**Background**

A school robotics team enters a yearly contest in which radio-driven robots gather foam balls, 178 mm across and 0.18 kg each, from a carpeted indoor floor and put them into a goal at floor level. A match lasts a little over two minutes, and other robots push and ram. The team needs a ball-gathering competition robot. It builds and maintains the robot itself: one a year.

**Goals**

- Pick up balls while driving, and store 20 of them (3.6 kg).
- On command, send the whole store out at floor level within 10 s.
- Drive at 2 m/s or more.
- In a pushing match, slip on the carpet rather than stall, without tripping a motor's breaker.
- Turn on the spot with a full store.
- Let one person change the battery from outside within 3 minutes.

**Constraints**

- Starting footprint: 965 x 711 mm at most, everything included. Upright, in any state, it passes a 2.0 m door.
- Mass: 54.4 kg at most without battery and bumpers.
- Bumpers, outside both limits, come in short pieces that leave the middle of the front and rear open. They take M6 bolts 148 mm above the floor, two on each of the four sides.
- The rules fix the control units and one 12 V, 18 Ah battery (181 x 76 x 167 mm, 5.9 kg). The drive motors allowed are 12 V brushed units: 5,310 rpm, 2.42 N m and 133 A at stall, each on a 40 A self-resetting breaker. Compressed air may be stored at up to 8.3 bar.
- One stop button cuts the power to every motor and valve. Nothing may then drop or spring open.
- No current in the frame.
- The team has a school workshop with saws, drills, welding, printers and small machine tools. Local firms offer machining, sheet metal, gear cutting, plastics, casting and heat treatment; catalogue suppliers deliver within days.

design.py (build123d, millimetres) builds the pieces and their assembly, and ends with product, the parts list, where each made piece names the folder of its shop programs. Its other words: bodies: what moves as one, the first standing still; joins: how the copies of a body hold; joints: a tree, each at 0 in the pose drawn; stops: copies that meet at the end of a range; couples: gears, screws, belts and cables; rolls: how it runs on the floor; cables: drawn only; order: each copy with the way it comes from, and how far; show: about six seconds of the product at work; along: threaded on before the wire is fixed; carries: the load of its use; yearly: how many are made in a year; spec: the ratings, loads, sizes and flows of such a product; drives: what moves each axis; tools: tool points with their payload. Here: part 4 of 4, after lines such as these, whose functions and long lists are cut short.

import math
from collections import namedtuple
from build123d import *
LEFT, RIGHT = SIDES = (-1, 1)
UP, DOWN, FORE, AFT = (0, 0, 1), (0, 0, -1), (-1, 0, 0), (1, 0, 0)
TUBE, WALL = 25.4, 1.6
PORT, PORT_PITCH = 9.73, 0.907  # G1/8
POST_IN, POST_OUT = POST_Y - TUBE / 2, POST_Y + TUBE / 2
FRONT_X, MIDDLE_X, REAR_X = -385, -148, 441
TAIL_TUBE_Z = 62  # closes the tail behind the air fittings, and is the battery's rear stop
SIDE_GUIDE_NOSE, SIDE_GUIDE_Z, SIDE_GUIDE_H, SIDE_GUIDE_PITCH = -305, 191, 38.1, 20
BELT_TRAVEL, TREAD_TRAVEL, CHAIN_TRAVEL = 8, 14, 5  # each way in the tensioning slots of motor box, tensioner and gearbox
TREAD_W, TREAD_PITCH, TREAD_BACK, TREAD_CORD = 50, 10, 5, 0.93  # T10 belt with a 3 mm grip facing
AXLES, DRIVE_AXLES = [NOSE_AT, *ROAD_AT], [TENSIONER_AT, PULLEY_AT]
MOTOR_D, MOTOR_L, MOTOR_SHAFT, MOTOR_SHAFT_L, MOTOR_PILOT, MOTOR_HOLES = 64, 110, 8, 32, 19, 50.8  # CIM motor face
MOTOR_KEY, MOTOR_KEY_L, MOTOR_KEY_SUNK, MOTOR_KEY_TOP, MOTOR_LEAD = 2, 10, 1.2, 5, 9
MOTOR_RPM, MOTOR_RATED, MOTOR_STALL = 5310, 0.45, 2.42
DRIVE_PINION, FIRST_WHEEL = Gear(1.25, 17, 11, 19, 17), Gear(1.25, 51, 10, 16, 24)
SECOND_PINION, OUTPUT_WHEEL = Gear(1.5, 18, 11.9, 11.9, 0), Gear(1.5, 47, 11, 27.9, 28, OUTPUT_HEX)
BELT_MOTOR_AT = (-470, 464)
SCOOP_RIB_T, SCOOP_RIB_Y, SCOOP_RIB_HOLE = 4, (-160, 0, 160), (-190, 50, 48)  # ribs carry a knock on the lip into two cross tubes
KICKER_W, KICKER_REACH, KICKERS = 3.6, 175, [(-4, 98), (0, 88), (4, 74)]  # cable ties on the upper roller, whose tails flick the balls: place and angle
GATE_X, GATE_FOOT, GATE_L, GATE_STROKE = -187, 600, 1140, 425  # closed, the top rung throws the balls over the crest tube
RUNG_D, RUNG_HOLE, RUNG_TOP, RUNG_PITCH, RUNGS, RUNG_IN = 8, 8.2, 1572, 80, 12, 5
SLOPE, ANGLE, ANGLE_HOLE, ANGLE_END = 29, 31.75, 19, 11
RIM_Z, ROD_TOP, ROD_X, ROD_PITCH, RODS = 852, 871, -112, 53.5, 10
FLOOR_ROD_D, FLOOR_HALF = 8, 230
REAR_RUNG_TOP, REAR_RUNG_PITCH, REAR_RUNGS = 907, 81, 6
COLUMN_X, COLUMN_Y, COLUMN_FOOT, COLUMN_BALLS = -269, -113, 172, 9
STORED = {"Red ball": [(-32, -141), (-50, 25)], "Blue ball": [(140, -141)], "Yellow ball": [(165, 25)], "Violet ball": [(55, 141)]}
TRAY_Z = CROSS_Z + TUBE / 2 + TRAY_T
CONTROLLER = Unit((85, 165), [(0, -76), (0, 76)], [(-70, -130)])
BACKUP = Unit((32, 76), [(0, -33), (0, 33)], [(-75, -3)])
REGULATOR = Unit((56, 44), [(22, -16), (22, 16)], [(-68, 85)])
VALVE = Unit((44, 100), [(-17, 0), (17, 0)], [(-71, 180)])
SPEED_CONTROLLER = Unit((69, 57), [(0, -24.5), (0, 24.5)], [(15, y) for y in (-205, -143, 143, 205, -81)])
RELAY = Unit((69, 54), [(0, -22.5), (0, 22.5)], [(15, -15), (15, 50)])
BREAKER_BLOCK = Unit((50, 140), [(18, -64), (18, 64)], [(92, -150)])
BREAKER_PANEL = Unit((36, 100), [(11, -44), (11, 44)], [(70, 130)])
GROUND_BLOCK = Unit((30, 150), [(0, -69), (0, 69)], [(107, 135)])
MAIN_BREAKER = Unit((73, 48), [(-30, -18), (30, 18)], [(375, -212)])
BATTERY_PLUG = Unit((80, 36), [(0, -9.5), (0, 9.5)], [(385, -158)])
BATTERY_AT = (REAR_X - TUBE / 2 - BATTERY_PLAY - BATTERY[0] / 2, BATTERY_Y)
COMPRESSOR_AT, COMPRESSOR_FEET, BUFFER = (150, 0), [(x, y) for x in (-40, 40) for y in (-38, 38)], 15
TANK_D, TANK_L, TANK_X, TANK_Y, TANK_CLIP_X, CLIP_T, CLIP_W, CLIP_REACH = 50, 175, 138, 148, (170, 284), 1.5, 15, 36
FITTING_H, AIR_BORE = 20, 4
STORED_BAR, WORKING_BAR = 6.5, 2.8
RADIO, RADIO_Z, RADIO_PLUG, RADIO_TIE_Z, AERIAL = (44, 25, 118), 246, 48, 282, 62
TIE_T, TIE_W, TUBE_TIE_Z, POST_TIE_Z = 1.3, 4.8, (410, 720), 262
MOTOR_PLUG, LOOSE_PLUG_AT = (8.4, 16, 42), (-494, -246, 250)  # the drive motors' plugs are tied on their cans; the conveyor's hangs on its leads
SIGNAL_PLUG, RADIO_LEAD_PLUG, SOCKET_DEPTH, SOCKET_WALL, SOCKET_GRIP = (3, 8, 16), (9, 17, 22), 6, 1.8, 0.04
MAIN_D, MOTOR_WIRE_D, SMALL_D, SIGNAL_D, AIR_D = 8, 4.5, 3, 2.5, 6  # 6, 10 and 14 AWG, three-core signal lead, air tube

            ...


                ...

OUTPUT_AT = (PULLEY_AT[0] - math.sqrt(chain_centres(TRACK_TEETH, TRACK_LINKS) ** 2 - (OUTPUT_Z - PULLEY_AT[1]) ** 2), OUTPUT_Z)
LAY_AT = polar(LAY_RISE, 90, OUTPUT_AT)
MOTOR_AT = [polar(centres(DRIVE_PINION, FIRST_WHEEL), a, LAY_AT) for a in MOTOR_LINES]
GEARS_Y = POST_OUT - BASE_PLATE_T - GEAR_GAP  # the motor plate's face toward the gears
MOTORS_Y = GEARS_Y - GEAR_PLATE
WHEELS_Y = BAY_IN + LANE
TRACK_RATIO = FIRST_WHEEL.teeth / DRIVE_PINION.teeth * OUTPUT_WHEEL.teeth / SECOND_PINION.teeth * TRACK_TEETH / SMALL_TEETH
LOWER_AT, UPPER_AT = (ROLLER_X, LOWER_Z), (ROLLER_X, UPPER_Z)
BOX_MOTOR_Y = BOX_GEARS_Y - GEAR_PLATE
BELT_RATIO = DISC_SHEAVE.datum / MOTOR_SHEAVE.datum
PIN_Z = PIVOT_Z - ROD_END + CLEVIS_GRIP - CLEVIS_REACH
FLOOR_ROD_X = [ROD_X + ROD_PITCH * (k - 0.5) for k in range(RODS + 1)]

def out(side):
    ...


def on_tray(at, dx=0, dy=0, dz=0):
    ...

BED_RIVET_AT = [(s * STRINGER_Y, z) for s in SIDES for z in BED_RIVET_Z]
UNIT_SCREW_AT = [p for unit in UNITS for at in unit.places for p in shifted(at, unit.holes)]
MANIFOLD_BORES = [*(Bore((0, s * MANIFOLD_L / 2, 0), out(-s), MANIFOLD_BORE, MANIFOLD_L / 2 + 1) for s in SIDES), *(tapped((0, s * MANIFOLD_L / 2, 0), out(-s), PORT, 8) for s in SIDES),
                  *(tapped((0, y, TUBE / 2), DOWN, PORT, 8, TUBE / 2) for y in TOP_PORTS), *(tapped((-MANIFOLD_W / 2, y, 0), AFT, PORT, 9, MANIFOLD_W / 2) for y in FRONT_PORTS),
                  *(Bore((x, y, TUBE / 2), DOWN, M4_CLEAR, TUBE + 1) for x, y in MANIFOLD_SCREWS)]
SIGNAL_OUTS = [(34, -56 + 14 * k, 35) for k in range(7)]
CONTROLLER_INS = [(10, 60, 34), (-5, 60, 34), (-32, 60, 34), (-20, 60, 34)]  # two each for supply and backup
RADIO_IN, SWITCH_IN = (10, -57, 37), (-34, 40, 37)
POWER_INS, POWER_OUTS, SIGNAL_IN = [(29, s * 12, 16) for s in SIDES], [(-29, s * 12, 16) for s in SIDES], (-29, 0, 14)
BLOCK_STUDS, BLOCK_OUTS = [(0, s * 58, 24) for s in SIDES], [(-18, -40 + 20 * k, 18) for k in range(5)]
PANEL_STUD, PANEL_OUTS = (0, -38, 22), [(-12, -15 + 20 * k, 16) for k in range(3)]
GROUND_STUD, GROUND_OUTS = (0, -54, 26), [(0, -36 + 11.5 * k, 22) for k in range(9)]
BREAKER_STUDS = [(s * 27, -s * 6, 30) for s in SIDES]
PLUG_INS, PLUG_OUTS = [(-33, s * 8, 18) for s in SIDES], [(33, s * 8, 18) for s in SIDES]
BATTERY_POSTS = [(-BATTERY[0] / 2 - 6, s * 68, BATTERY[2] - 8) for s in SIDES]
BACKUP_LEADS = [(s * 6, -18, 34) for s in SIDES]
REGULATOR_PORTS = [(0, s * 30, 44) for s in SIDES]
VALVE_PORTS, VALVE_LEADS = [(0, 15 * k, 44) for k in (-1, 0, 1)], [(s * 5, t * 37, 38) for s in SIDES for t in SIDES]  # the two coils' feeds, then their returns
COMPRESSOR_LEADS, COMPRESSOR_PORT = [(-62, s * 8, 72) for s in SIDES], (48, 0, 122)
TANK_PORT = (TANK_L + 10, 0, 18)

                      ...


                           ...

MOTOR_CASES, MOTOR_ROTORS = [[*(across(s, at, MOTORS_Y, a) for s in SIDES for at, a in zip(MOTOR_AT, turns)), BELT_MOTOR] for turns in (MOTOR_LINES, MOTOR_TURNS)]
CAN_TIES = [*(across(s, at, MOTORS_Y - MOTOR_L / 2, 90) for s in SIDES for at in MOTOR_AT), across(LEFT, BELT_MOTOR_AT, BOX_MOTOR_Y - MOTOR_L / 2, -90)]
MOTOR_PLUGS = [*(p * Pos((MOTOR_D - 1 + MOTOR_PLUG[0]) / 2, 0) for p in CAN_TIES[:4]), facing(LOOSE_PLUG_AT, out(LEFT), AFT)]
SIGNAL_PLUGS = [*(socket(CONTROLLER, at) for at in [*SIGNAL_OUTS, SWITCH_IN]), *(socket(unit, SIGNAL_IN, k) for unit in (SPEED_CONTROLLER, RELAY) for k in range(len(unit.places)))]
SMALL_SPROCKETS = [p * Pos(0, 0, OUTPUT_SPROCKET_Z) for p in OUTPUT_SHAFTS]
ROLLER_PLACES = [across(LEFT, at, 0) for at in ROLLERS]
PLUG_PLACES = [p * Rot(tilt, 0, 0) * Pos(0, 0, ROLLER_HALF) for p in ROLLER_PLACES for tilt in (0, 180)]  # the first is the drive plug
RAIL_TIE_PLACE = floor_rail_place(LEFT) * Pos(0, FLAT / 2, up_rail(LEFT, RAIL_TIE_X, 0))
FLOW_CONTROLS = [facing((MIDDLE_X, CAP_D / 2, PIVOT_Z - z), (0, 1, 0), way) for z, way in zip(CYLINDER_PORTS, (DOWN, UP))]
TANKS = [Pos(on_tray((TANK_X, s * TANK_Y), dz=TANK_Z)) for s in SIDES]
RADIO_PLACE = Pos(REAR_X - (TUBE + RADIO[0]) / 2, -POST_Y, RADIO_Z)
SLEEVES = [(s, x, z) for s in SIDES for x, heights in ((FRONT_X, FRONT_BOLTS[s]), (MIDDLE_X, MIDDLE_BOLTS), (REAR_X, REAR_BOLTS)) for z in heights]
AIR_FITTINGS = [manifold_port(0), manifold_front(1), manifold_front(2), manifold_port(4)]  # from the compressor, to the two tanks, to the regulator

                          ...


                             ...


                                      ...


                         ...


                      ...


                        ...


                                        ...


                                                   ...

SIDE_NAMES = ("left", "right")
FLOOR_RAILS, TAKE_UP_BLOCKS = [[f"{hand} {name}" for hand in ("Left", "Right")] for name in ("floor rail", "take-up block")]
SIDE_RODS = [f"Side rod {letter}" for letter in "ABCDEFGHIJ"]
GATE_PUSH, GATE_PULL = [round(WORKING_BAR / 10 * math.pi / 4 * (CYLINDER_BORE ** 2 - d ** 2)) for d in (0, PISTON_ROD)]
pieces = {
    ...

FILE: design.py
    "Radio": bought("radio modem 900 MHz 1 W with aerial and plug", "ABS", "black plastic", 160),
    **{f"{name} ball": bought("foam game ball 178 mm", "foam", f"{colour} plastic", 180, prop=True)
       for name, colour in (("Purple", "#56217d"), ("Red", "#e0324b"), ("Blue", "#27608f"), ("Yellow", "#d6e04e"), ("Violet", "#6a3a96"), ("Orange", "#d9692a"))},
    **{name: bought("nylon cable tie, 4.8 wide, 280 long", "pa66", "white plastic", 1.8) for name in ("Radio tie", "Plug tie", "Motor tie")},
    "Rail tie": bought("nylon cable tie, 4.8 wide, 150 long", "pa66", "black plastic", 1.2),
    **{name: bought("nylon cable tie, 4.8 wide, 150 long", "pa66", "white plastic", 1.2) for name in ("Lead tie", "Tube tie", "Post tie")},
    "Kicker tie": bought("nylon cable tie, 3.6 wide, 370 long", "pa66", "white plastic", 1.9),
}


def planned(bores):
    return [thread(False, b.tap, {4: 0.7, 5: 0.8, 6: 1, PORT: PORT_PITCH}[b.tap], b.at, tuple(Vector(b.at) + Vector(b.along) * b.thread)) for b in bores if b.tap]


pieces["Tail tube"] = pieces["Crest tube"]
pieces["Manifold"]["threads"] = planned(MANIFOLD_BORES)
bodies, joints, couples, joins, order = {"frame": []}, [], [], [], []


def turning(name, at, y, copies):
    bodies[name] = copies
    joints.append({"name": name, "type": "hinge", "on": "frame", "moves": name, "at": (at[0], y, at[1]), "axis": (0, -1, 0)})


def geared(follower, driver, wheel, driving, copies):
    couples.append({"follows": follower, "drive": driver, "ratio": -driving.teeth / wheel.teeth, "between": copies})


def belted(follower, driver, copies, belt):
    couples.append({"follows": follower, "drive": driver, "between": copies, "belt": belt})


def joined(kind, copy, others):
    joins.extend([copy, other, kind] for other in others)


def rotor(n, pinion, screw):
    return [f"Motor shaft-{n}", f"Motor key-{n}", pinion, screw]


def motor_steps(n, side, pinion, screw):
    return [put([f"Motor-{n}", f"Motor shaft-{n}"], out(-side), 40), put(batch("Motor screw", 2, n - 1), out(side)), put([f"Motor key-{n}"], radially(MOTOR_ROTORS[n - 1], 0), 6),
            put([pinion], out(side)), put([screw], radially(MOTOR_ROTORS[n - 1], 180), 10)]


def sprocket_steps(n, side):
    return [put([f"Sprocket key-{n}"], radially(SMALL_SPROCKETS[n - 1], 0), 6), put([f"Small sprocket-{n}"], out(side), 40), put([f"Sprocket set screw-{n}"], radially(SMALL_SPROCKETS[n - 1], 180), 10)]


def sleeve_steps(post_x):
    return [put([f"Post sleeve-{n}" for n, (s, x, _) in enumerate(SLEEVES, 1) if (s, x) == (side, post_x)], out(-side), TUBE) for side in SIDES]


def wheels_of(k):
    """Each wheel of a track: its name, its axis, its copy, and the kind and pair number of its bearings."""
    light = zip(("nose idler", "front road wheel", "middle road wheel", "rear road wheel"), AXLES, [f"Nose idler-{k + 1}", *batch("Road wheel", 3, k)])
    heavy = zip(("tensioner", "track"), DRIVE_AXLES, [f"Tensioner-{k + 1}", f"Drive pulley-{k + 1}"])
    return [*((*wheel, "Wheel", 4 * k + w) for w, wheel in enumerate(light)), *((*wheel, "Drive", 2 * k + w) for w, wheel in enumerate(heavy))]


# Bodies, joints and couples of the two tracks
for k, (side, hand) in enumerate(zip(SIDES, SIDE_NAMES)):
    n, track = k + 1, f"{hand} track"
    for name, at, wheel, kind, pair in wheels_of(k):
        rings = batch(f"{kind} bearing outer ring", 2, pair)
        turning(f"{hand} {name}", at, side * (WHEELS_Y + TREAD_W / 2), [wheel, *rings])
        joined("press", wheel, rings)
        if name != "track":
            belted(f"{hand} {name}", track, [wheel, f"Drive pulley-{n}"], f"Tread-{n}")
    bodies[track] += [f"Track sprocket-{n}", *batch("Sprocket screw", 4, k)]
    output_rings, lay_rings = [f"Pilot bearing inner ring-{n}", f"Output bearing inner ring-{n}"], batch("Gear bearing inner ring", 2, k)
    turning(f"{hand} output shaft", OUTPUT_AT, side * POST_OUT,
            [f"Output shaft-{n}", f"Output wheel-{n}", f"Small sprocket-{n}", f"Sprocket key-{n}", f"Sprocket set screw-{n}", *batch("Large ring", 2, 2 + k), *output_rings])
    turning(f"{hand} layshaft", LAY_AT, side * GEARS_Y, [f"Layshaft-{n}", f"First wheel-{n}", f"Second pinion-{n}", *batch("Shaft ring", 2, k), *lay_rings])
    belted(f"{hand} output shaft", track, [f"Small sprocket-{n}", f"Track sprocket-{n}"], f"Track chain-{n}")
    geared(f"{hand} layshaft", f"{hand} output shaft", SECOND_PINION, OUTPUT_WHEEL, [f"Second pinion-{n}", f"Output wheel-{n}"])
    for m, place, at in zip((2 * k + 1, 2 * k + 2), ("front", "rear"), MOTOR_AT):
        turning(f"{hand} {place} motor", at, side * MOTORS_Y, rotor(m, f"Drive pinion-{m}", f"Pinion set screw-{m}"))
        geared(f"{hand} {place} motor", f"{hand} layshaft", DRIVE_PINION, FIRST_WHEEL, [f"Drive pinion-{m}", f"First wheel-{n}"])
        joined("tie", f"Plug tie-{m}", [f"Motor-{m}", f"Motor plug-{m}"])
    joined("press", f"Output shaft-{n}", output_rings)
    joined("press", f"Layshaft-{n}", lay_rings)
    joined("press", f"Gearbox motor plate-{n}", [f"Gear bearing outer ring-{2 * k + 1}", f"Pilot bearing outer ring-{n}"])
    joined("press", f"Gearbox base plate-{n}", [f"Gear bearing outer ring-{2 * k + 2}", f"Output bearing outer ring-{n}"])

# Conveyor and gate
PLUGS = ["Drive plug-1", *batch("Roller plug", 3)]
PLUG_SCREWS = ["Drive plug set screw-1", *batch("Plug set screw", 3)]
BLOCKS = [*batch("Bearing block", 2), *(f"{name}-1" for name in TAKE_UP_BLOCKS)]
for k, (name, at) in enumerate((("lower roller", LOWER_AT), ("upper roller", UPPER_AT))):
    turning(name, at, 0, [*(f"{piece}-{k + 1}" for piece in ("Roller tube", "Roller shaft", "Belt divider", "Divider set screw")),
                          *PLUGS[2 * k:2 * k + 2], *PLUG_SCREWS[2 * k:2 * k + 2], *batch("Roller bearing inner ring", 2, k)])
    joined("press", f"Roller tube-{k + 1}", PLUGS[2 * k:2 * k + 2])
    joined("press", f"Roller shaft-{k + 1}", batch("Roller bearing inner ring", 2, k))
bodies["upper roller"] += batch("Kicker tie", len(KICKERS))
bodies["lower roller"] += ["Roller pulley-1", *batch("Pulley screw", 4)]
turning("conveyor motor", BELT_MOTOR_AT, -BOX_MOTOR_Y, rotor(5, "Motor pulley-1", "Pulley set screw-1"))
for belt in batch("Conveyor belt", 2):
    belted("upper roller", "lower roller", ["Roller tube-2", "Roller tube-1"], belt)
belted("conveyor motor", "lower roller", ["Motor pulley-1", "Roller pulley-1"], "V-belt-1")
bodies["gate"] = [*batch("Gate rail", 2), *batch("Gate rung", RUNGS), "Gate foot-1", "Gate lug-1", "Piston rod-1", "Clevis-1", "Jam nut-1", "Clevis bolt-1", "Clevis nut-1"]
joints.append({"name": "gate", "type": "slide", "on": "frame", "moves": "gate", "at": (MIDDLE_X, 0, PIN_Z), "axis": UP, "range": (-GATE_STROKE, 0)})

# TIG welds, tape, ties, rivets and plugs
REAR_POSTS, FRONT_POSTS = ["Left rear post-1", "Right rear post-1"], ["Left front post-1", "Right front post-1"]
CHASSIS_TUBES = [*batch("Cross tube", 3), "Scoop tube-1"]
for n, rear_post in zip((1, 2), REAR_POSTS):
    rods = [f"{rod}-{n}" for rod in SIDE_RODS]
    joined("weld", f"Inner plate-{n}", CHASSIS_TUBES)
    joined("weld", f"{FLOOR_RAILS[n - 1]}-1", rods + batch("Floor rod", RODS + 1))
    joined("weld", f"Rim bar-{n}", rods)
    joined("weld", rear_post, [*batch("Rear rung", REAR_RUNGS), "Tail tube-1"])
    joined("weld", f"Bed stringer-{n}", batch("Bed bar", 2))
    joined("weld", f"Gate rail-{n}", [*batch("Gate rung", RUNGS), "Gate foot-1"])
    joined("glue", f"Rim bar-{n}", [f"Short rim tape-{n}", f"Long rim tape-{n}"])
    joins += [[f"Middle post-{n}", f"Post tape-{2 * n - 1}", "glue"], [rear_post, f"Post tape-{2 * n}", "glue"]]
    joined("clamp", f"Air tank-{n}", batch("Tank clip", 2, n - 1))
joined("weld", "Crest tube-1", [*batch("Middle post", 2), "Hanger-1"])
joined("weld", "Gate foot-1", ["Gate lug-1"])
for rib in batch("Scoop rib", len(SCOOP_RIB_Y)):
    joined("weld", rib, ["Scoop tube-1", "Cross tube-1", "Scoop-1"])
joins += [["Battery angle-1", "Battery pad-1", "glue"], ["Tail tube-1", "Battery pad-2", "glue"]]
joins += [["Motor tie-1", "Motor-5", "tie"], ["Post tie-1", "Left front post-1", "tie"], ["Rail tie-1", "Left floor rail-1", "tie"]]
SIGNAL_SOCKETS = ["Robot controller-1"] * (len(SIGNAL_OUTS) + 1) + batch("Speed controller", 5) + batch("Relay module", 2)
joins += [[unit, plug, "press"] for unit, plug in zip(["Robot controller-1", *SIGNAL_SOCKETS], ["Radio plug-1", *batch("Signal plug", len(SIGNAL_PLUGS))])]  # the contacts grip their pins
joined("tie", "Radio tie-1", ["Radio-1", "Left rear post-1"])
joined("tie", "Side guide-1", batch("Lead tie", 2))
joined("tie", "Middle post-2", batch("Tube tie", 2))
joined("tie", "Belt divider-2", batch("Kicker tie", len(KICKERS)))
for sheet, rivet, count in (("Tray-1", "Tray rivet", 6), ("Scoop-1", "Scoop rivet", 3), ("Rear guard-1", "Guard rivet", 6), ("Slider bed-1", "Bed rivet", len(BED_RIVET_AT))):
    joined("stake", sheet, batch(rivet, count))  # blind rivets, upset inside the tube by their mandrels
joins += [[f"Bed bar-{k % 2 + 1}", rivet, "stake"] for k, rivet in enumerate(batch("Bed bar rivet", 4))]

# Order of assembly: the welded base with its scoop, and the axles
order += [put(["Inner plate-1"]), put(CHASSIS_TUBES, out(RIGHT)), put(["Inner plate-2"], out(RIGHT)), put(batch("Scoop rib", len(SCOOP_RIB_Y)), FORE, 100),
          put(["Scoop-1"], UP), put(batch("Scoop rivet", 3), UP, 15)]
for k, side in enumerate(SIDES):
    order += [put([*batch("Axle", 4, k), f"Drive axle-{2 * k + 2}", f"Jack block-{k + 1}"], out(side)),
              put([*batch("Axle screw", 6, k)[:-1], *batch("Jack block screw", 2, k)], out(-side), 18)]

# The tray is fitted out on the bench
UNIT_COPIES = ["Robot controller-1", "Backup battery-1", "Regulator-1", "Solenoid valve-1", *batch("Speed controller", 5), *batch("Relay module", 2),
               "Breaker block-1", "Breaker panel-1", "Ground block-1", "Main breaker-1", "Battery plug-1"]
order += [group(f"{hand} tank", put([f"Air tank-{k + 1}"]), put([f"Tank clip-{2 * k + 2}"], FORE, TANK_L), put([f"Tank clip-{2 * k + 1}"], FORE, 40)) for k, hand in enumerate(SIDE_NAMES)]
order += [group("manifold", put(["Manifold-1"]), put(["Vent valve-1"], UP, 10), put([*some("Air fitting", 1, 4), "Pressure switch-1", "Pressure gauge-1"], UP, 10),
                put([*some("Air fitting", 2, 3), "Relief valve-1"], FORE, 10),
                put(["Port plug-1"], out(LEFT), 10), put(["Port plug-2"], out(RIGHT), 10)),
          group("tray", put(["Tray-1"]), put([*UNIT_COPIES, "Battery angle-1", *batch("Rubber mount", 4)], UP), put(["@left tank"], UP, 60), put(["@right tank"], UP, 60),
                put(["@manifold"], UP, 60), put(["Compressor-1"], UP, 60),
                put([*batch("Unit screw", len(UNIT_SCREW_AT)), *batch("Bracket screw", 6), *batch("Compressor screw", 4), *batch("Manifold screw", 2)], UP, 40),
                put(batch("Battery washer", 2), DOWN), put(batch("Battery bolt", 2), DOWN, 105), put(batch("Bolt cushion", 2), UP, 100),
                put(["Battery pad-1"], AFT, 10), put([*batch("Signal plug", len(SIGNAL_PLUGS)), "Radio plug-1"], UP, 10)),
          put(["@tray"], UP, 220), put(batch("Tray rivet", 6), UP, 20)]

# Each gearbox is built up on its motor plate
for k, (side, hand) in enumerate(zip(SIDES, SIDE_NAMES)):
    n = k + 1
    order += [group(f"{hand} gearbox", put([f"Gearbox motor plate-{n}"]), put(bearing("Gear", 2 * k + 1), out(side), 10), put(bearing("Pilot", n), out(side), 10),
                    *(step for m in (2 * k + 1, 2 * k + 2) for step in motor_steps(m, side, f"Drive pinion-{m}", f"Pinion set screw-{m}")),
                    put([f"Shaft ring-{2 * k + 1}", f"Large ring-{2 * k + 5}"], out(side)), put([f"Layshaft-{n}", f"Output shaft-{n}"], out(side)), put([f"First wheel-{n}"], out(side), 40),
                    put([f"Second pinion-{n}"], out(side)), put([f"Output wheel-{n}"], out(side), 80), put([f"Shaft ring-{2 * k + 2}", f"Large ring-{2 * k + 6}"], out(side), 55),
                    put(batch("Gearbox spacer", 3, k), out(side)),
                    group(f"{hand} base plate", put([f"Gearbox base plate-{n}"]), put(bearing("Gear", 2 * k + 2), out(-side), 10), put(bearing("Output", n), out(-side), 15)),
                    put([f"@{hand} base plate"], out(side), 55), put(batch("Gearbox bolt", 3, k), out(-side), 67)),
              {"put": [f"@{hand} gearbox"], "path": [(0, -side * 33, 0), (0, 0, 240)]},
              put(batch("Gearbox nut", 3, k), out(side), 12), *sprocket_steps(n, side), put(batch("Motor plug", 2, k), UP), {"put": batch("Plug tie", 2, k), "in_place": "tied"}]

# The hopper is welded in parts and bolted together; its floor rods are laid in their notches and welded, and it is set on the base
for n, hand in zip((1, 2), SIDE_NAMES):
    order.append(group(f"{hand} cage side", put([f"{FLOOR_RAILS[n - 1]}-1"]), put([f"{rod}-{n}" for rod in SIDE_RODS], UP), put([f"Rim bar-{n}"], out(SIDES[n - 1]))))
order += [group("arch", put(["Crest tube-1"]), put(["Hanger-1"], DOWN), put(["Middle post-1"], out(LEFT)), put(["Middle post-2"], out(RIGHT)), *sleeve_steps(MIDDLE_X)),
          group("rear wall", put(REAR_POSTS[:1]), put([*batch("Rear rung", REAR_RUNGS), "Tail tube-1"], out(RIGHT)), put(REAR_POSTS[1:], out(RIGHT)), *sleeve_steps(REAR_X)),
          group("hopper", put(["@rear wall"]), put(["@left cage side"], FORE, 40), put(["@right cage side"], FORE, 40),
                *(step for k, side in enumerate(SIDES) for step in (put(some("Cage bolt", 3 * k + 2, 3 * k + 3), out(side), 45), put(some("Cage nut", 3 * k + 2, 3 * k + 3), out(-side), 15))),
                put(batch("Floor rod", RODS + 1), UP, 800), put(["@arch"], FORE, 50),
                *(step for k, side in enumerate(SIDES) for step in (put([f"Cage bolt-{3 * k + 1}"], out(side), 45), put([f"Cage nut-{3 * k + 1}"], out(-side), 15)))),
          put(["@hopper"], UP, 260), put(["Battery pad-2"], FORE, 10), put(FRONT_POSTS, UP, 130), *sleeve_steps(FRONT_X)]
for k, side in enumerate(SIDES):
    order += [put([*batch("Post bolt", 4, k), f"Rail bolt-{k + 1}"], out(side), 50), put([*batch("Post nut", 4, k), f"Rail nut-{k + 1}"], out(-side), 15)]
order += [put(batch("Cheek standoff", 2), out(RIGHT)), put(batch("Cheek bolt", 2), out(LEFT), 45), put(["Cheek-1"], out(RIGHT)),
          put(batch("Cheek washer", 2), out(RIGHT)), put(batch("Cheek screw", 2), out(RIGHT), 18)]

# Wheels, chains, treads and outer plates
for k, (side, hand) in enumerate(zip(SIDES, SIDE_NAMES)):
    n = k + 1
    for name, _, wheel, kind, pair in wheels_of(k):
        steps = [put([wheel]), put(bearing(kind, 2 * pair + 1), out(-side), 25), put(bearing(kind, 2 * pair + 2), out(side), 15)]
        if name == "track":
            steps += [put([f"Track sprocket-{n}"], out(-side), 10), put(batch("Sprocket screw", 4, k), out(-side), 20)]
        if name == "tensioner":
            steps += [put([f"Drive axle-{2 * k + 1}"], out(-side), 60)]
        order += [group(f"{hand} {name}", *steps), *[put([f"@{hand} {name}"], out(side), 70)] * (name != "tensioner")]
    # With the tensioner out the endless tread has 30 mm to spare; its rib, laid in the drive pulley, needs 17 to ride over the nose idler.
    # The tensioner then goes in under it, at the foot of its slots, and is jacked up. The end blocks follow: the rib can't pass between them and the wheels.
    order += [{"put": [f"Track chain-{n}"], "in_place": "opened"}, {"put": [f"Tread-{n}"], "in_place": "wound"},
              {"put": [f"@{hand} tensioner"], "path": [(0, 0, -TREAD_TRAVEL), (0, side * 80, 0)]}, put([f"Tensioner bolt-{2 * k + 1}"], out(-side), 18), put([f"Jack screw-{n}"], DOWN, 40),
              put(batch("End block", 2, k), out(side), 80), {"put": [f"Axle screw-{6 * n}"], "path": [(0, -side * 18, 0), (-60, 0, 0)]}, {"put": [f"Tail bolt-{n}"], "path": [(0, -side * 45, 0), (60, 0, 0)]},
              put([*batch("Axle ring", 4, k), *batch("Large ring", 2, k)], out(side), 5),
              put([f"Outer plate-{n}"], out(side)), put([*some("Axle screw", *range(13 + 7 * k, 20 + 7 * k)), f"Tensioner bolt-{2 * k + 2}"], out(side), 18),
              put([f"Middle strap-{n}", f"Rear strap-{n}"], out(side)), put(batch("Strap screw", 6, k), out(side), 10)]
    for end, way in enumerate((FORE, AFT)):
        order += [put([f"End strap-{2 * k + end + 1}"], way), put(batch("End strap screw", 2, 2 * k + end), way, 15)]

# The gate and its cylinder
order += [group("gate", put(["Gate foot-1"]), put(["Gate lug-1"], AFT), put(["Gate rail-1"], out(LEFT)), put(batch("Gate rung", RUNGS), out(RIGHT)), put(["Gate rail-2"], out(RIGHT))),
          {"put": ["@gate"], "path": [(-80, 0, 0), (0, 0, 740)]}]
for k, side in enumerate(SIDES):
    order += [put(batch("Guide block", 2, k), out(side)), put(batch("Guide washer", 2, k), out(side)), put(batch("Guide screw", 2, k), out(side), 50), put(batch("Guide nut", 2, k), out(-side), 15),
              put([f"Upper tie-{k + 1}", f"Side guide-{k + 1}"], out(side)), put(batch("Tie bolt", 3, k), out(side), 45), *(put([n], out(-side), 15) for n in batch("Tie nut", 3, k))]
order += [group("cylinder", put(["Cylinder-1", "Piston rod-1"]), put(batch("Flow control", 2), out(RIGHT), 10), put(["Jam nut-1"], DOWN, 25), put(["Clevis-1"], DOWN, 20)),
          {"put": ["@cylinder"], "path": [(70, 0, 0), (0, 0, 740)]},
          *(step for pin in ("Pivot", "Clevis") for step in (put([f"{pin} bolt-1"], out(LEFT), 45), put([f"{pin} nut-1"], out(RIGHT), 20)))]

# The rollers: the second plug is pressed in along the shaft, which turns its hexagon into line with the first
for k, name in enumerate(("lower roller", "upper roller")):
    steps = [put([f"Roller tube-{k + 1}"]), put([f"Belt divider-{k + 1}"], out(LEFT), 200), put([f"Divider set screw-{k + 1}"], radially(ROLLER_PLACES[k], 90), 8),
             put([PLUGS[2 * k]], out(LEFT), 20), put([f"Roller shaft-{k + 1}"], out(LEFT), 480), put([PLUGS[2 * k + 1]], out(RIGHT), 80),
             *(put([PLUG_SCREWS[2 * k + j]], radially(PLUG_PLACES[2 * k + j], 90), 22) for j in (0, 1))]
    if k == 0:
        steps += [put(["Roller pulley-1"], out(LEFT), 40), put(batch("Pulley screw", 4), out(LEFT), 28)]
    for n, side in zip((2 * k + 1, 2 * k + 2), SIDES):
        steps += [put(bearing("Roller", n), out(side), 10), put([BLOCKS[n - 1]], out(side), 15)]
    order.append(group(name, *steps))
# The endless belts are threaded over both rollers on the bench. The whole goes between the posts, slack, and the upper roller is jacked up.
order += [group("conveyor", put(["@lower roller"]), put(["@upper roller"], UP), {"put": batch("Conveyor belt", 2), "in_place": "threaded"}), put(["@conveyor"], FORE, 220)]
for k, side in enumerate(SIDES):
    order += [put([*batch("Block bolt", 2, k), *batch("Take-up bolt", 2, k)], out(side), 55), put(batch("Take-up nut", 2, k), out(-side), 20), put([f"Take-up screw-{k + 1}"], UP, 20)]
# The motor box goes on, and is slid up to tighten the V-belt; the bed slides into the belts from the right
order += [group("motor box", put(["Conveyor motor plate-1"]), *motor_steps(5, LEFT, "Motor pulley-1", "Pulley set screw-1"), put(batch("Conveyor spacer", 3), out(LEFT)),
                put(["Conveyor outer plate-1"], out(LEFT)), put(batch("Box screw", 3), out(RIGHT), 47)),
          put(["@motor box"], FORE, 140), put(batch("Box bolt", 2), out(LEFT), 50), {"put": batch("Box nut", 2), "path": [(0, 15, 0), (60, 0, 0), (0, 0, 900)]}, {"put": ["V-belt-1"], "in_place": "opened"},
          put(["Gearbox cover-1"], UP), put(batch("Cover screw", 2), UP, 12), put(["Motor plug-5"], FORE),
          group("bed", put(["Bed bar-1"]), put(batch("Bed stringer", 2), UP), put(["Bed bar-2"], UP), put(["Slider bed-1"], AFT), put(batch("Bed rivet", len(BED_RIVET_AT)), AFT, 15)),
          put(["@bed"], out(RIGHT), 560), put(batch("Bed bar rivet", 4), AFT, 25)]

# Guard, radio, ties and tape
order += [put(["Rear guard-1"], AFT), put(batch("Guard rivet", 6), AFT, 15), put(["Radio-1"], out(LEFT), 40),
          {"put": ["Radio tie-1", "Motor tie-1", "Post tie-1", "Rail tie-1", *batch("Lead tie", 2), *batch("Tube tie", 2), *batch("Kicker tie", len(KICKERS))], "in_place": "tied"},
          *(put([*batch("Post tape", 2, k), f"Short rim tape-{k + 1}", f"Long rim tape-{k + 1}"], out(side)) for k, side in enumerate(SIDES))]
# The battery goes in last, from behind, as it does before each match
order += [{"put": ["Battery-1"], "path": [(0, 0, TAIL_TUBE_Z + TUBE / 2 - TRAY_Z + 2), (230, 0, 0)]}, {"put": ["Battery bar-1"], "path": [(0, 0, 16), (160, 0, 0)]}, put(batch("Battery nut", 2), UP, 14)]
# The balls are dropped into the cage and the channel
order += [put([ball], UP, 1000) for name, places in STORED.items() for ball in batch(name, len(places))]
order += [put([ball], UP, 1600) for ball in ["Orange ball-1", *batch("Purple ball", COLUMN_BALLS)]]

RED, BLACK, SIGNAL, AIR = "red plastic", "black plastic", "light grey plastic", "green plastic"
cables = []


def lay(d, finish, *corners):
    """A lead along straight runs, with a bend at each corner."""
    corners = [Vector(p) for p in corners]
    ways = [(b - a).normalized() for a, b in zip(corners, corners[1:])]
    runs = [(b - a).length for a, b in zip(corners, corners[1:])]
    through = [(corners[0], ways[0])]
    for k, corner in enumerate(corners[1:-1]):
        back = min(max(4 * d * tan(ways[k].get_angle(ways[k + 1]) / 2), 2 * d), runs[k] * (0.49 if k else 0.9), runs[k + 1] * (0.49 if k + 2 < len(runs) else 0.9))
        through += [(corner - ways[k] * back, ways[k]), (corner + ways[k + 1] * back, ways[k + 1])]
    through.append((corners[-1], ways[-1]))
    cables.append({"d": d, "finish": finish, "through": [["frame", tuple(p), tuple(way)] for p, way in through]})


def above(point, z): return point.X, point.Y, z
def arch(d, finish, a, b, top, *via): lay(d, finish, a, above(a, top), *[(*p, top)[:3] for p in via], above(b, top), b)
def pole(unit, terminal, k=0): return on_tray(unit.places[k], *terminal)
def spot(place, *point): return (place * Pos(*point)).position
def plugged(k): return spot(SIGNAL_PLUGS[k], 0, 0, SIGNAL_PLUG[2])
def plug_end(k, end, j): return spot(MOTOR_PLUGS[k], 0, SIDES[j] * MOTOR_PLUG[1] / 4, end * MOTOR_PLUG[2] / 2)
def abreast(point, y): return point.X, y, point.Z


# Supply: the 12 V 18 Ah battery, through its plug and the 120 A main breaker, whose button stops every motor. It also cuts both of the
#   valve's coils: the spool centres and shuts the cylinder's two ports, so the gate stays where it is. The vent valve lets the stored air off.
#   40 A rails, 10 AWG: breaker block -> speed controllers 1 and 2 (left motors), 3 and 4 (right motors), 5 (conveyor motor), each through a keyed plug.
#   The drives' peak is the motors' stall, 133 A each, which only a start or a jam asks: the thermal breakers, controllers, plugs and leads pass it for
#   about a second, then the 40 A breaker opens. The treads slip at 15 N m a track, 40 A a motor; driving and gathering take about 70 A in all.
#   20 A rails, 14 AWG: breaker panel -> robot controller, relay 1 (compressor, 10 A), relay 2 (one output for each of the valve's coils, 0.1 A).
#   7.2 V backup pack -> robot controller. All returns go to the ground block. The controllers' fans hang on their own inputs.
#   Signals, by keyed plugs: robot controller -> five speed controllers and two relays; pressure switch and radio -> robot controller.
#   Signal and radio leads have several cores, and the battery's and breakers' studs wear insulating boots
#   Air: compressor -> manifold and tanks (6.5 bar, relief valve at 7) -> regulator (2.8 bar) -> valve -> the cylinder's two flow controls.
for k, colour in enumerate((RED, BLACK)):
    arch(MAIN_D, colour, on_tray(BATTERY_AT, *BATTERY_POSTS[k]), pole(BATTERY_PLUG, PLUG_INS[k]), 168 + 12 * k, (310, -73 - 17 * k))
arch(MAIN_D, RED, pole(BATTERY_PLUG, PLUG_OUTS[0]), pole(MAIN_BREAKER, BREAKER_STUDS[1]), 125)
arch(MAIN_D, RED, pole(MAIN_BREAKER, BREAKER_STUDS[0]), pole(BREAKER_BLOCK, BLOCK_STUDS[0]), 224, (300, -180), (150, -180))
arch(MAIN_D, BLACK, pole(BATTERY_PLUG, PLUG_OUTS[1]), pole(GROUND_BLOCK, GROUND_STUD), 214, (300, -150), (135, -130))
arch(MAIN_D, RED, pole(BREAKER_BLOCK, BLOCK_STUDS[1]), pole(BREAKER_PANEL, PANEL_STUD), 146, (68, -40))
for k, ((_, y), block, ground) in enumerate(zip(SPEED_CONTROLLER.places, (0, 1, 3, 4, 2), (0, 1, 6, 7, 2))):
    arch(MOTOR_WIRE_D, RED, pole(BREAKER_BLOCK, BLOCK_OUTS[block]), pole(SPEED_CONTROLLER, POWER_INS[0], k), 102 + 5 * (y > 0) * (k - 1))
    arch(MOTOR_WIRE_D, BLACK, pole(GROUND_BLOCK, GROUND_OUTS[ground]), pole(SPEED_CONTROLLER, POWER_INS[1], k), 118 + 5 * (k % 3), *[(58, 70)] * (y < 0))
    arch(SIGNAL_D, SIGNAL, plugged((0, 1, 5, 6, 2)[k]), plugged(len(SIGNAL_OUTS) + 1 + k), 108 + 3 * k, *[(-30, y - 30)] * (y > 0))
    for j, colour in enumerate((RED, BLACK)):
        start, end = pole(SPEED_CONTROLLER, POWER_OUTS[j], k), spot(MOTOR_CASES[k], SIDES[j] * MOTOR_LEAD, 0, -MOTOR_L - 3)
        feed, tail, loop = plug_end(k, 1, j), plug_end(k, -1, j), end.Y - math.copysign(19, y)
        if k < 4:  # over the can to the plug, and from the plug round to the motor's end
            lane = math.copysign(197 + 5 * (2 * (k % 2) + j) - 5 * (k % 2), y)
            rise = 10 * (k % 2)
            lay(MOTOR_WIRE_D, colour, start, above(start, 135 + rise), (120, lane, feed.Z + rise), (feed.X - 30, lane, feed.Z + rise), abreast(feed, lane), feed)
            lay(MOTOR_WIRE_D, colour, tail, abreast(tail, loop), abreast(end, loop), end)
        else:  # along the left side guide and up the outside of the front post, with the post between it and the V-belt; then by the plug to the tie under the can
            x, y, z = FRONT_X - SIDES[j] * MOTOR_WIRE_D / 2, -POST_OUT - MOTOR_WIRE_D / 2, SIDE_GUIDE_Z + SIDE_GUIDE_H / 2 + MOTOR_WIRE_D * (j + 0.5)
            lay(MOTOR_WIRE_D, colour, start, above(start, 124 + 5 * j), (-22 - 6 * j, -256, 124 + 5 * j), (-70, y, z - 20), (-115, y, z), (-330, y, z),
                (x, y, POST_TIE_Z - 22), (x, y, POST_TIE_Z + 28 - 5 * j), (-450, y - 12, feed.Z + 14), abreast(feed, y - 22), feed)
            tied = spot(CAN_TIES[k], (MOTOR_D - 1 + MOTOR_WIRE_D) / 2, SIDES[j] * MOTOR_WIRE_D / 2, 0)
            lay(MOTOR_WIRE_D, colour, tail, abreast(tail, tail.Y + 22), (tied.X - 8, -180, 380), abreast(tied, -175), abreast(tied, loop), abreast(end, loop), end)
VALVE_POLES = [pole(VALVE, p) for p in VALVE_LEADS]
for k, loads in enumerate(([on_tray(COMPRESSOR_AT, x, y, BUFFER + z) for x, y, z in COMPRESSOR_LEADS], VALVE_POLES[:2])):
    arch(SMALL_D, RED, pole(BREAKER_PANEL, PANEL_OUTS[k]), pole(RELAY, POWER_INS[0], k), 92 + 3 * k)
    arch(SMALL_D, BLACK, pole(GROUND_BLOCK, GROUND_OUTS[3 + k]), pole(RELAY, POWER_INS[1], k), 98 + 3 * k, (60, 80))
    arch(SIGNAL_D, SIGNAL, plugged(3 + k), plugged(len(SIGNAL_PLUGS) - 2 + k), 104 + 3 * k, (-26, -45))
    for j, colour in enumerate((RED, (BLACK, RED)[k])):
        arch(SMALL_D, colour, pole(RELAY, POWER_OUTS[j], k), loads[j], (156, 116)[k] + 4 * j, *[(-36 + 5 * j, 135)] * k)
arch(SMALL_D, BLACK, VALVE_POLES[2], VALVE_POLES[3], 102, (-50, VALVE.places[0][1]))
arch(SMALL_D, BLACK, VALVE_POLES[3], pole(GROUND_BLOCK, GROUND_OUTS[8]), 110, (-30, 240), (70, 240))
arch(SMALL_D, RED, pole(BREAKER_PANEL, PANEL_OUTS[2]), pole(CONTROLLER, CONTROLLER_INS[0]), 134)
arch(SMALL_D, BLACK, pole(GROUND_BLOCK, GROUND_OUTS[5]), pole(CONTROLLER, CONTROLLER_INS[1]), 138)
for j, colour in enumerate((RED, BLACK)):
    arch(SMALL_D, colour, pole(BACKUP, BACKUP_LEADS[j]), pole(CONTROLLER, CONTROLLER_INS[2 + j]), 102)
    start, end = spot(manifold_port(3), SIDES[j] * 5, 0, 35), plugged(len(SIGNAL_OUTS)) + Vector(0, SIDES[j] * SIGNAL_D / 2)
    lay(SIGNAL_D, colour, start, above(start, 170), (330, 96 + 4 * j, 205), (250, 58 + 4 * j, 200), (60, 58 + 4 * j, 180), (-50, -40 + 4 * j, 130), above(end, 116), end)
start, end = spot(RADIO_PLACE, 0, 0, -RADIO_PLUG), spot(socket(CONTROLLER, RADIO_IN), 0, 0, RADIO_LEAD_PLUG[2])
under_rail = [spot(RAIL_TIE_PLACE, ANGLE + MOTOR_WIRE_D / 2, 0, z) for z in (90, -110)]  # tied under the left floor rail
lay(MOTOR_WIRE_D, BLACK, start, above(start, 170), (360, -245, 170), (345, -242, 300), *under_rail, (30, -215, 180), above(end, 135), end)

inlets = [spot(place, 0, 0, FITTING_H) for place in AIR_FITTINGS]
start = on_tray(COMPRESSOR_AT, *COMPRESSOR_PORT[:2], BUFFER + COMPRESSOR_PORT[2])
lay(AIR_D, AIR, start, above(start, 215), (265, 60, 215), (340, 105, 190), above(inlets[0], 150), inlets[0])
for tank, inlet, top, via in zip(TANKS, inlets[1:], (196, 132), ([(322, -60), (328, 130)], [])):
    start, bend = spot(tank, *TANK_PORT), inlet - Vector(20, 0, 0)
    lay(AIR_D, AIR, start, above(start, top), *[(*p, top) for p in via], above(bend, top), bend, inlet)
start, end = inlets[3], pole(REGULATOR, REGULATOR_PORTS[1])
lay(AIR_D, AIR, start, above(start, 150), (310, 185, 220), (120, 185, 220), (-10, 130, 150), above(end, 138), end)
arch(AIR_D, AIR, pole(REGULATOR, REGULATOR_PORTS[0]), pole(VALVE, VALVE_PORTS[0]), 120, (-108, 55), (-108, 150))
for j, control in enumerate(FLOW_CONTROLS):  # out under the floor rail, clear of the balls; up the right middle post; across to the cylinder
    start, end = pole(VALVE, VALVE_PORTS[1 + j]), spot(control, FITTING_H, 0, 11)
    x, y = MIDDLE_X - SIDES[j] * (TUBE - AIR_D) / 2, POST_IN - AIR_D / 2
    lay(AIR_D, AIR, start, above(start, 120 - 7 * j), (start.X + 10 * j, 254 + 6 * j, 120 - 7 * j), (-90 + 12 * j, 254 + 6 * j, 200), (-129 + 8 * j, 250, 250 + 5 * j), (-130 + 8 * j, y - 8 * j, 290),
        (x, y - 4 * j, 345), (x, y, 385), (x, y, 745), (MIDDLE_X, 45, 905 - 12 * j), (end.X, end.Y + 10, end.Z + (-70, 130)[j]), (end.X, end.Y, end.Z + (-35, 40)[j]), end)

product = {
    "name": "FRC ball-gathering competition robot",
    "yearly": 1,
    "pieces": pieces, "bodies": bodies, "joins": joins, "joints": joints, "couples": couples, "order": order, "cables": cables,
    "stops": [{"joint": "gate", "at": at, "between": ["Piston rod-1", "Cylinder-1"]} for at in (-GATE_STROKE, 0)],
    "drives": [*({"joint": f"{hand} track", "by": [f"Motor-{2 * k + 1}", f"Motor shaft-{2 * k + 1}"], "rated": round(2 * MOTOR_RATED * TRACK_RATIO * 0.9, 1),
                  "peak": round(2 * MOTOR_STALL * TRACK_RATIO * 0.9), "speed": round(6 * MOTOR_RPM / TRACK_RATIO)} for k, hand in enumerate(SIDE_NAMES)),  # two motors drive each track: "by" names the front one, the figures are for both
               {"joint": "lower roller", "by": ["Motor-5", "Motor shaft-5"], "rated": round(MOTOR_RATED * BELT_RATIO * 0.9, 1), "peak": round(MOTOR_STALL * BELT_RATIO * 0.9), "speed": round(6 * MOTOR_RPM / BELT_RATIO)},
               {"joint": "gate", "by": ["Cylinder-1", "Piston rod-1"], "rated": GATE_PULL, "peak": GATE_PUSH, "speed": GATE_STROKE}],
    "rolls": {"along": FORE, "wheels": [[f"{hand} track", f"Drive pulley-{k + 1}"] for k, hand in enumerate(SIDE_NAMES)]},  # the treads run on the floor, not their pulleys
    "tools": [{"on": "Floor rod-6", "at": (FLOOR_ROD_X[5], 0, floor_z(FLOOR_ROD_X[5]) + FLOOR_ROD_D), "payload_kg": 3.6}],
    "carries": [{"on": batch("Floor rod", RODS + 1), "newtons": 45}],
    "show": [{"move": {"gate": -GATE_STROKE}, "seconds": 1.2},
             {"move": {"roll": 400, "lower roller": 1440}, "seconds": 2, "steady": True},
             {"move": {"gate": 0}, "seconds": 1.2},
             {"move": {"lower roller": 0}, "seconds": 1.6, "steady": True}],
    "spec": {"grams": 55000, "volts": 12,
             "flows": [{"of": "air", "bar": STORED_BAR, "in": tuple(inlets[0] - Vector(UP) * 3), "out": tuple(inlets[3] - Vector(UP) * 3), "bore": 3}]},  # the run through the manifold; the rest of the air goes by tubes and bought units
}
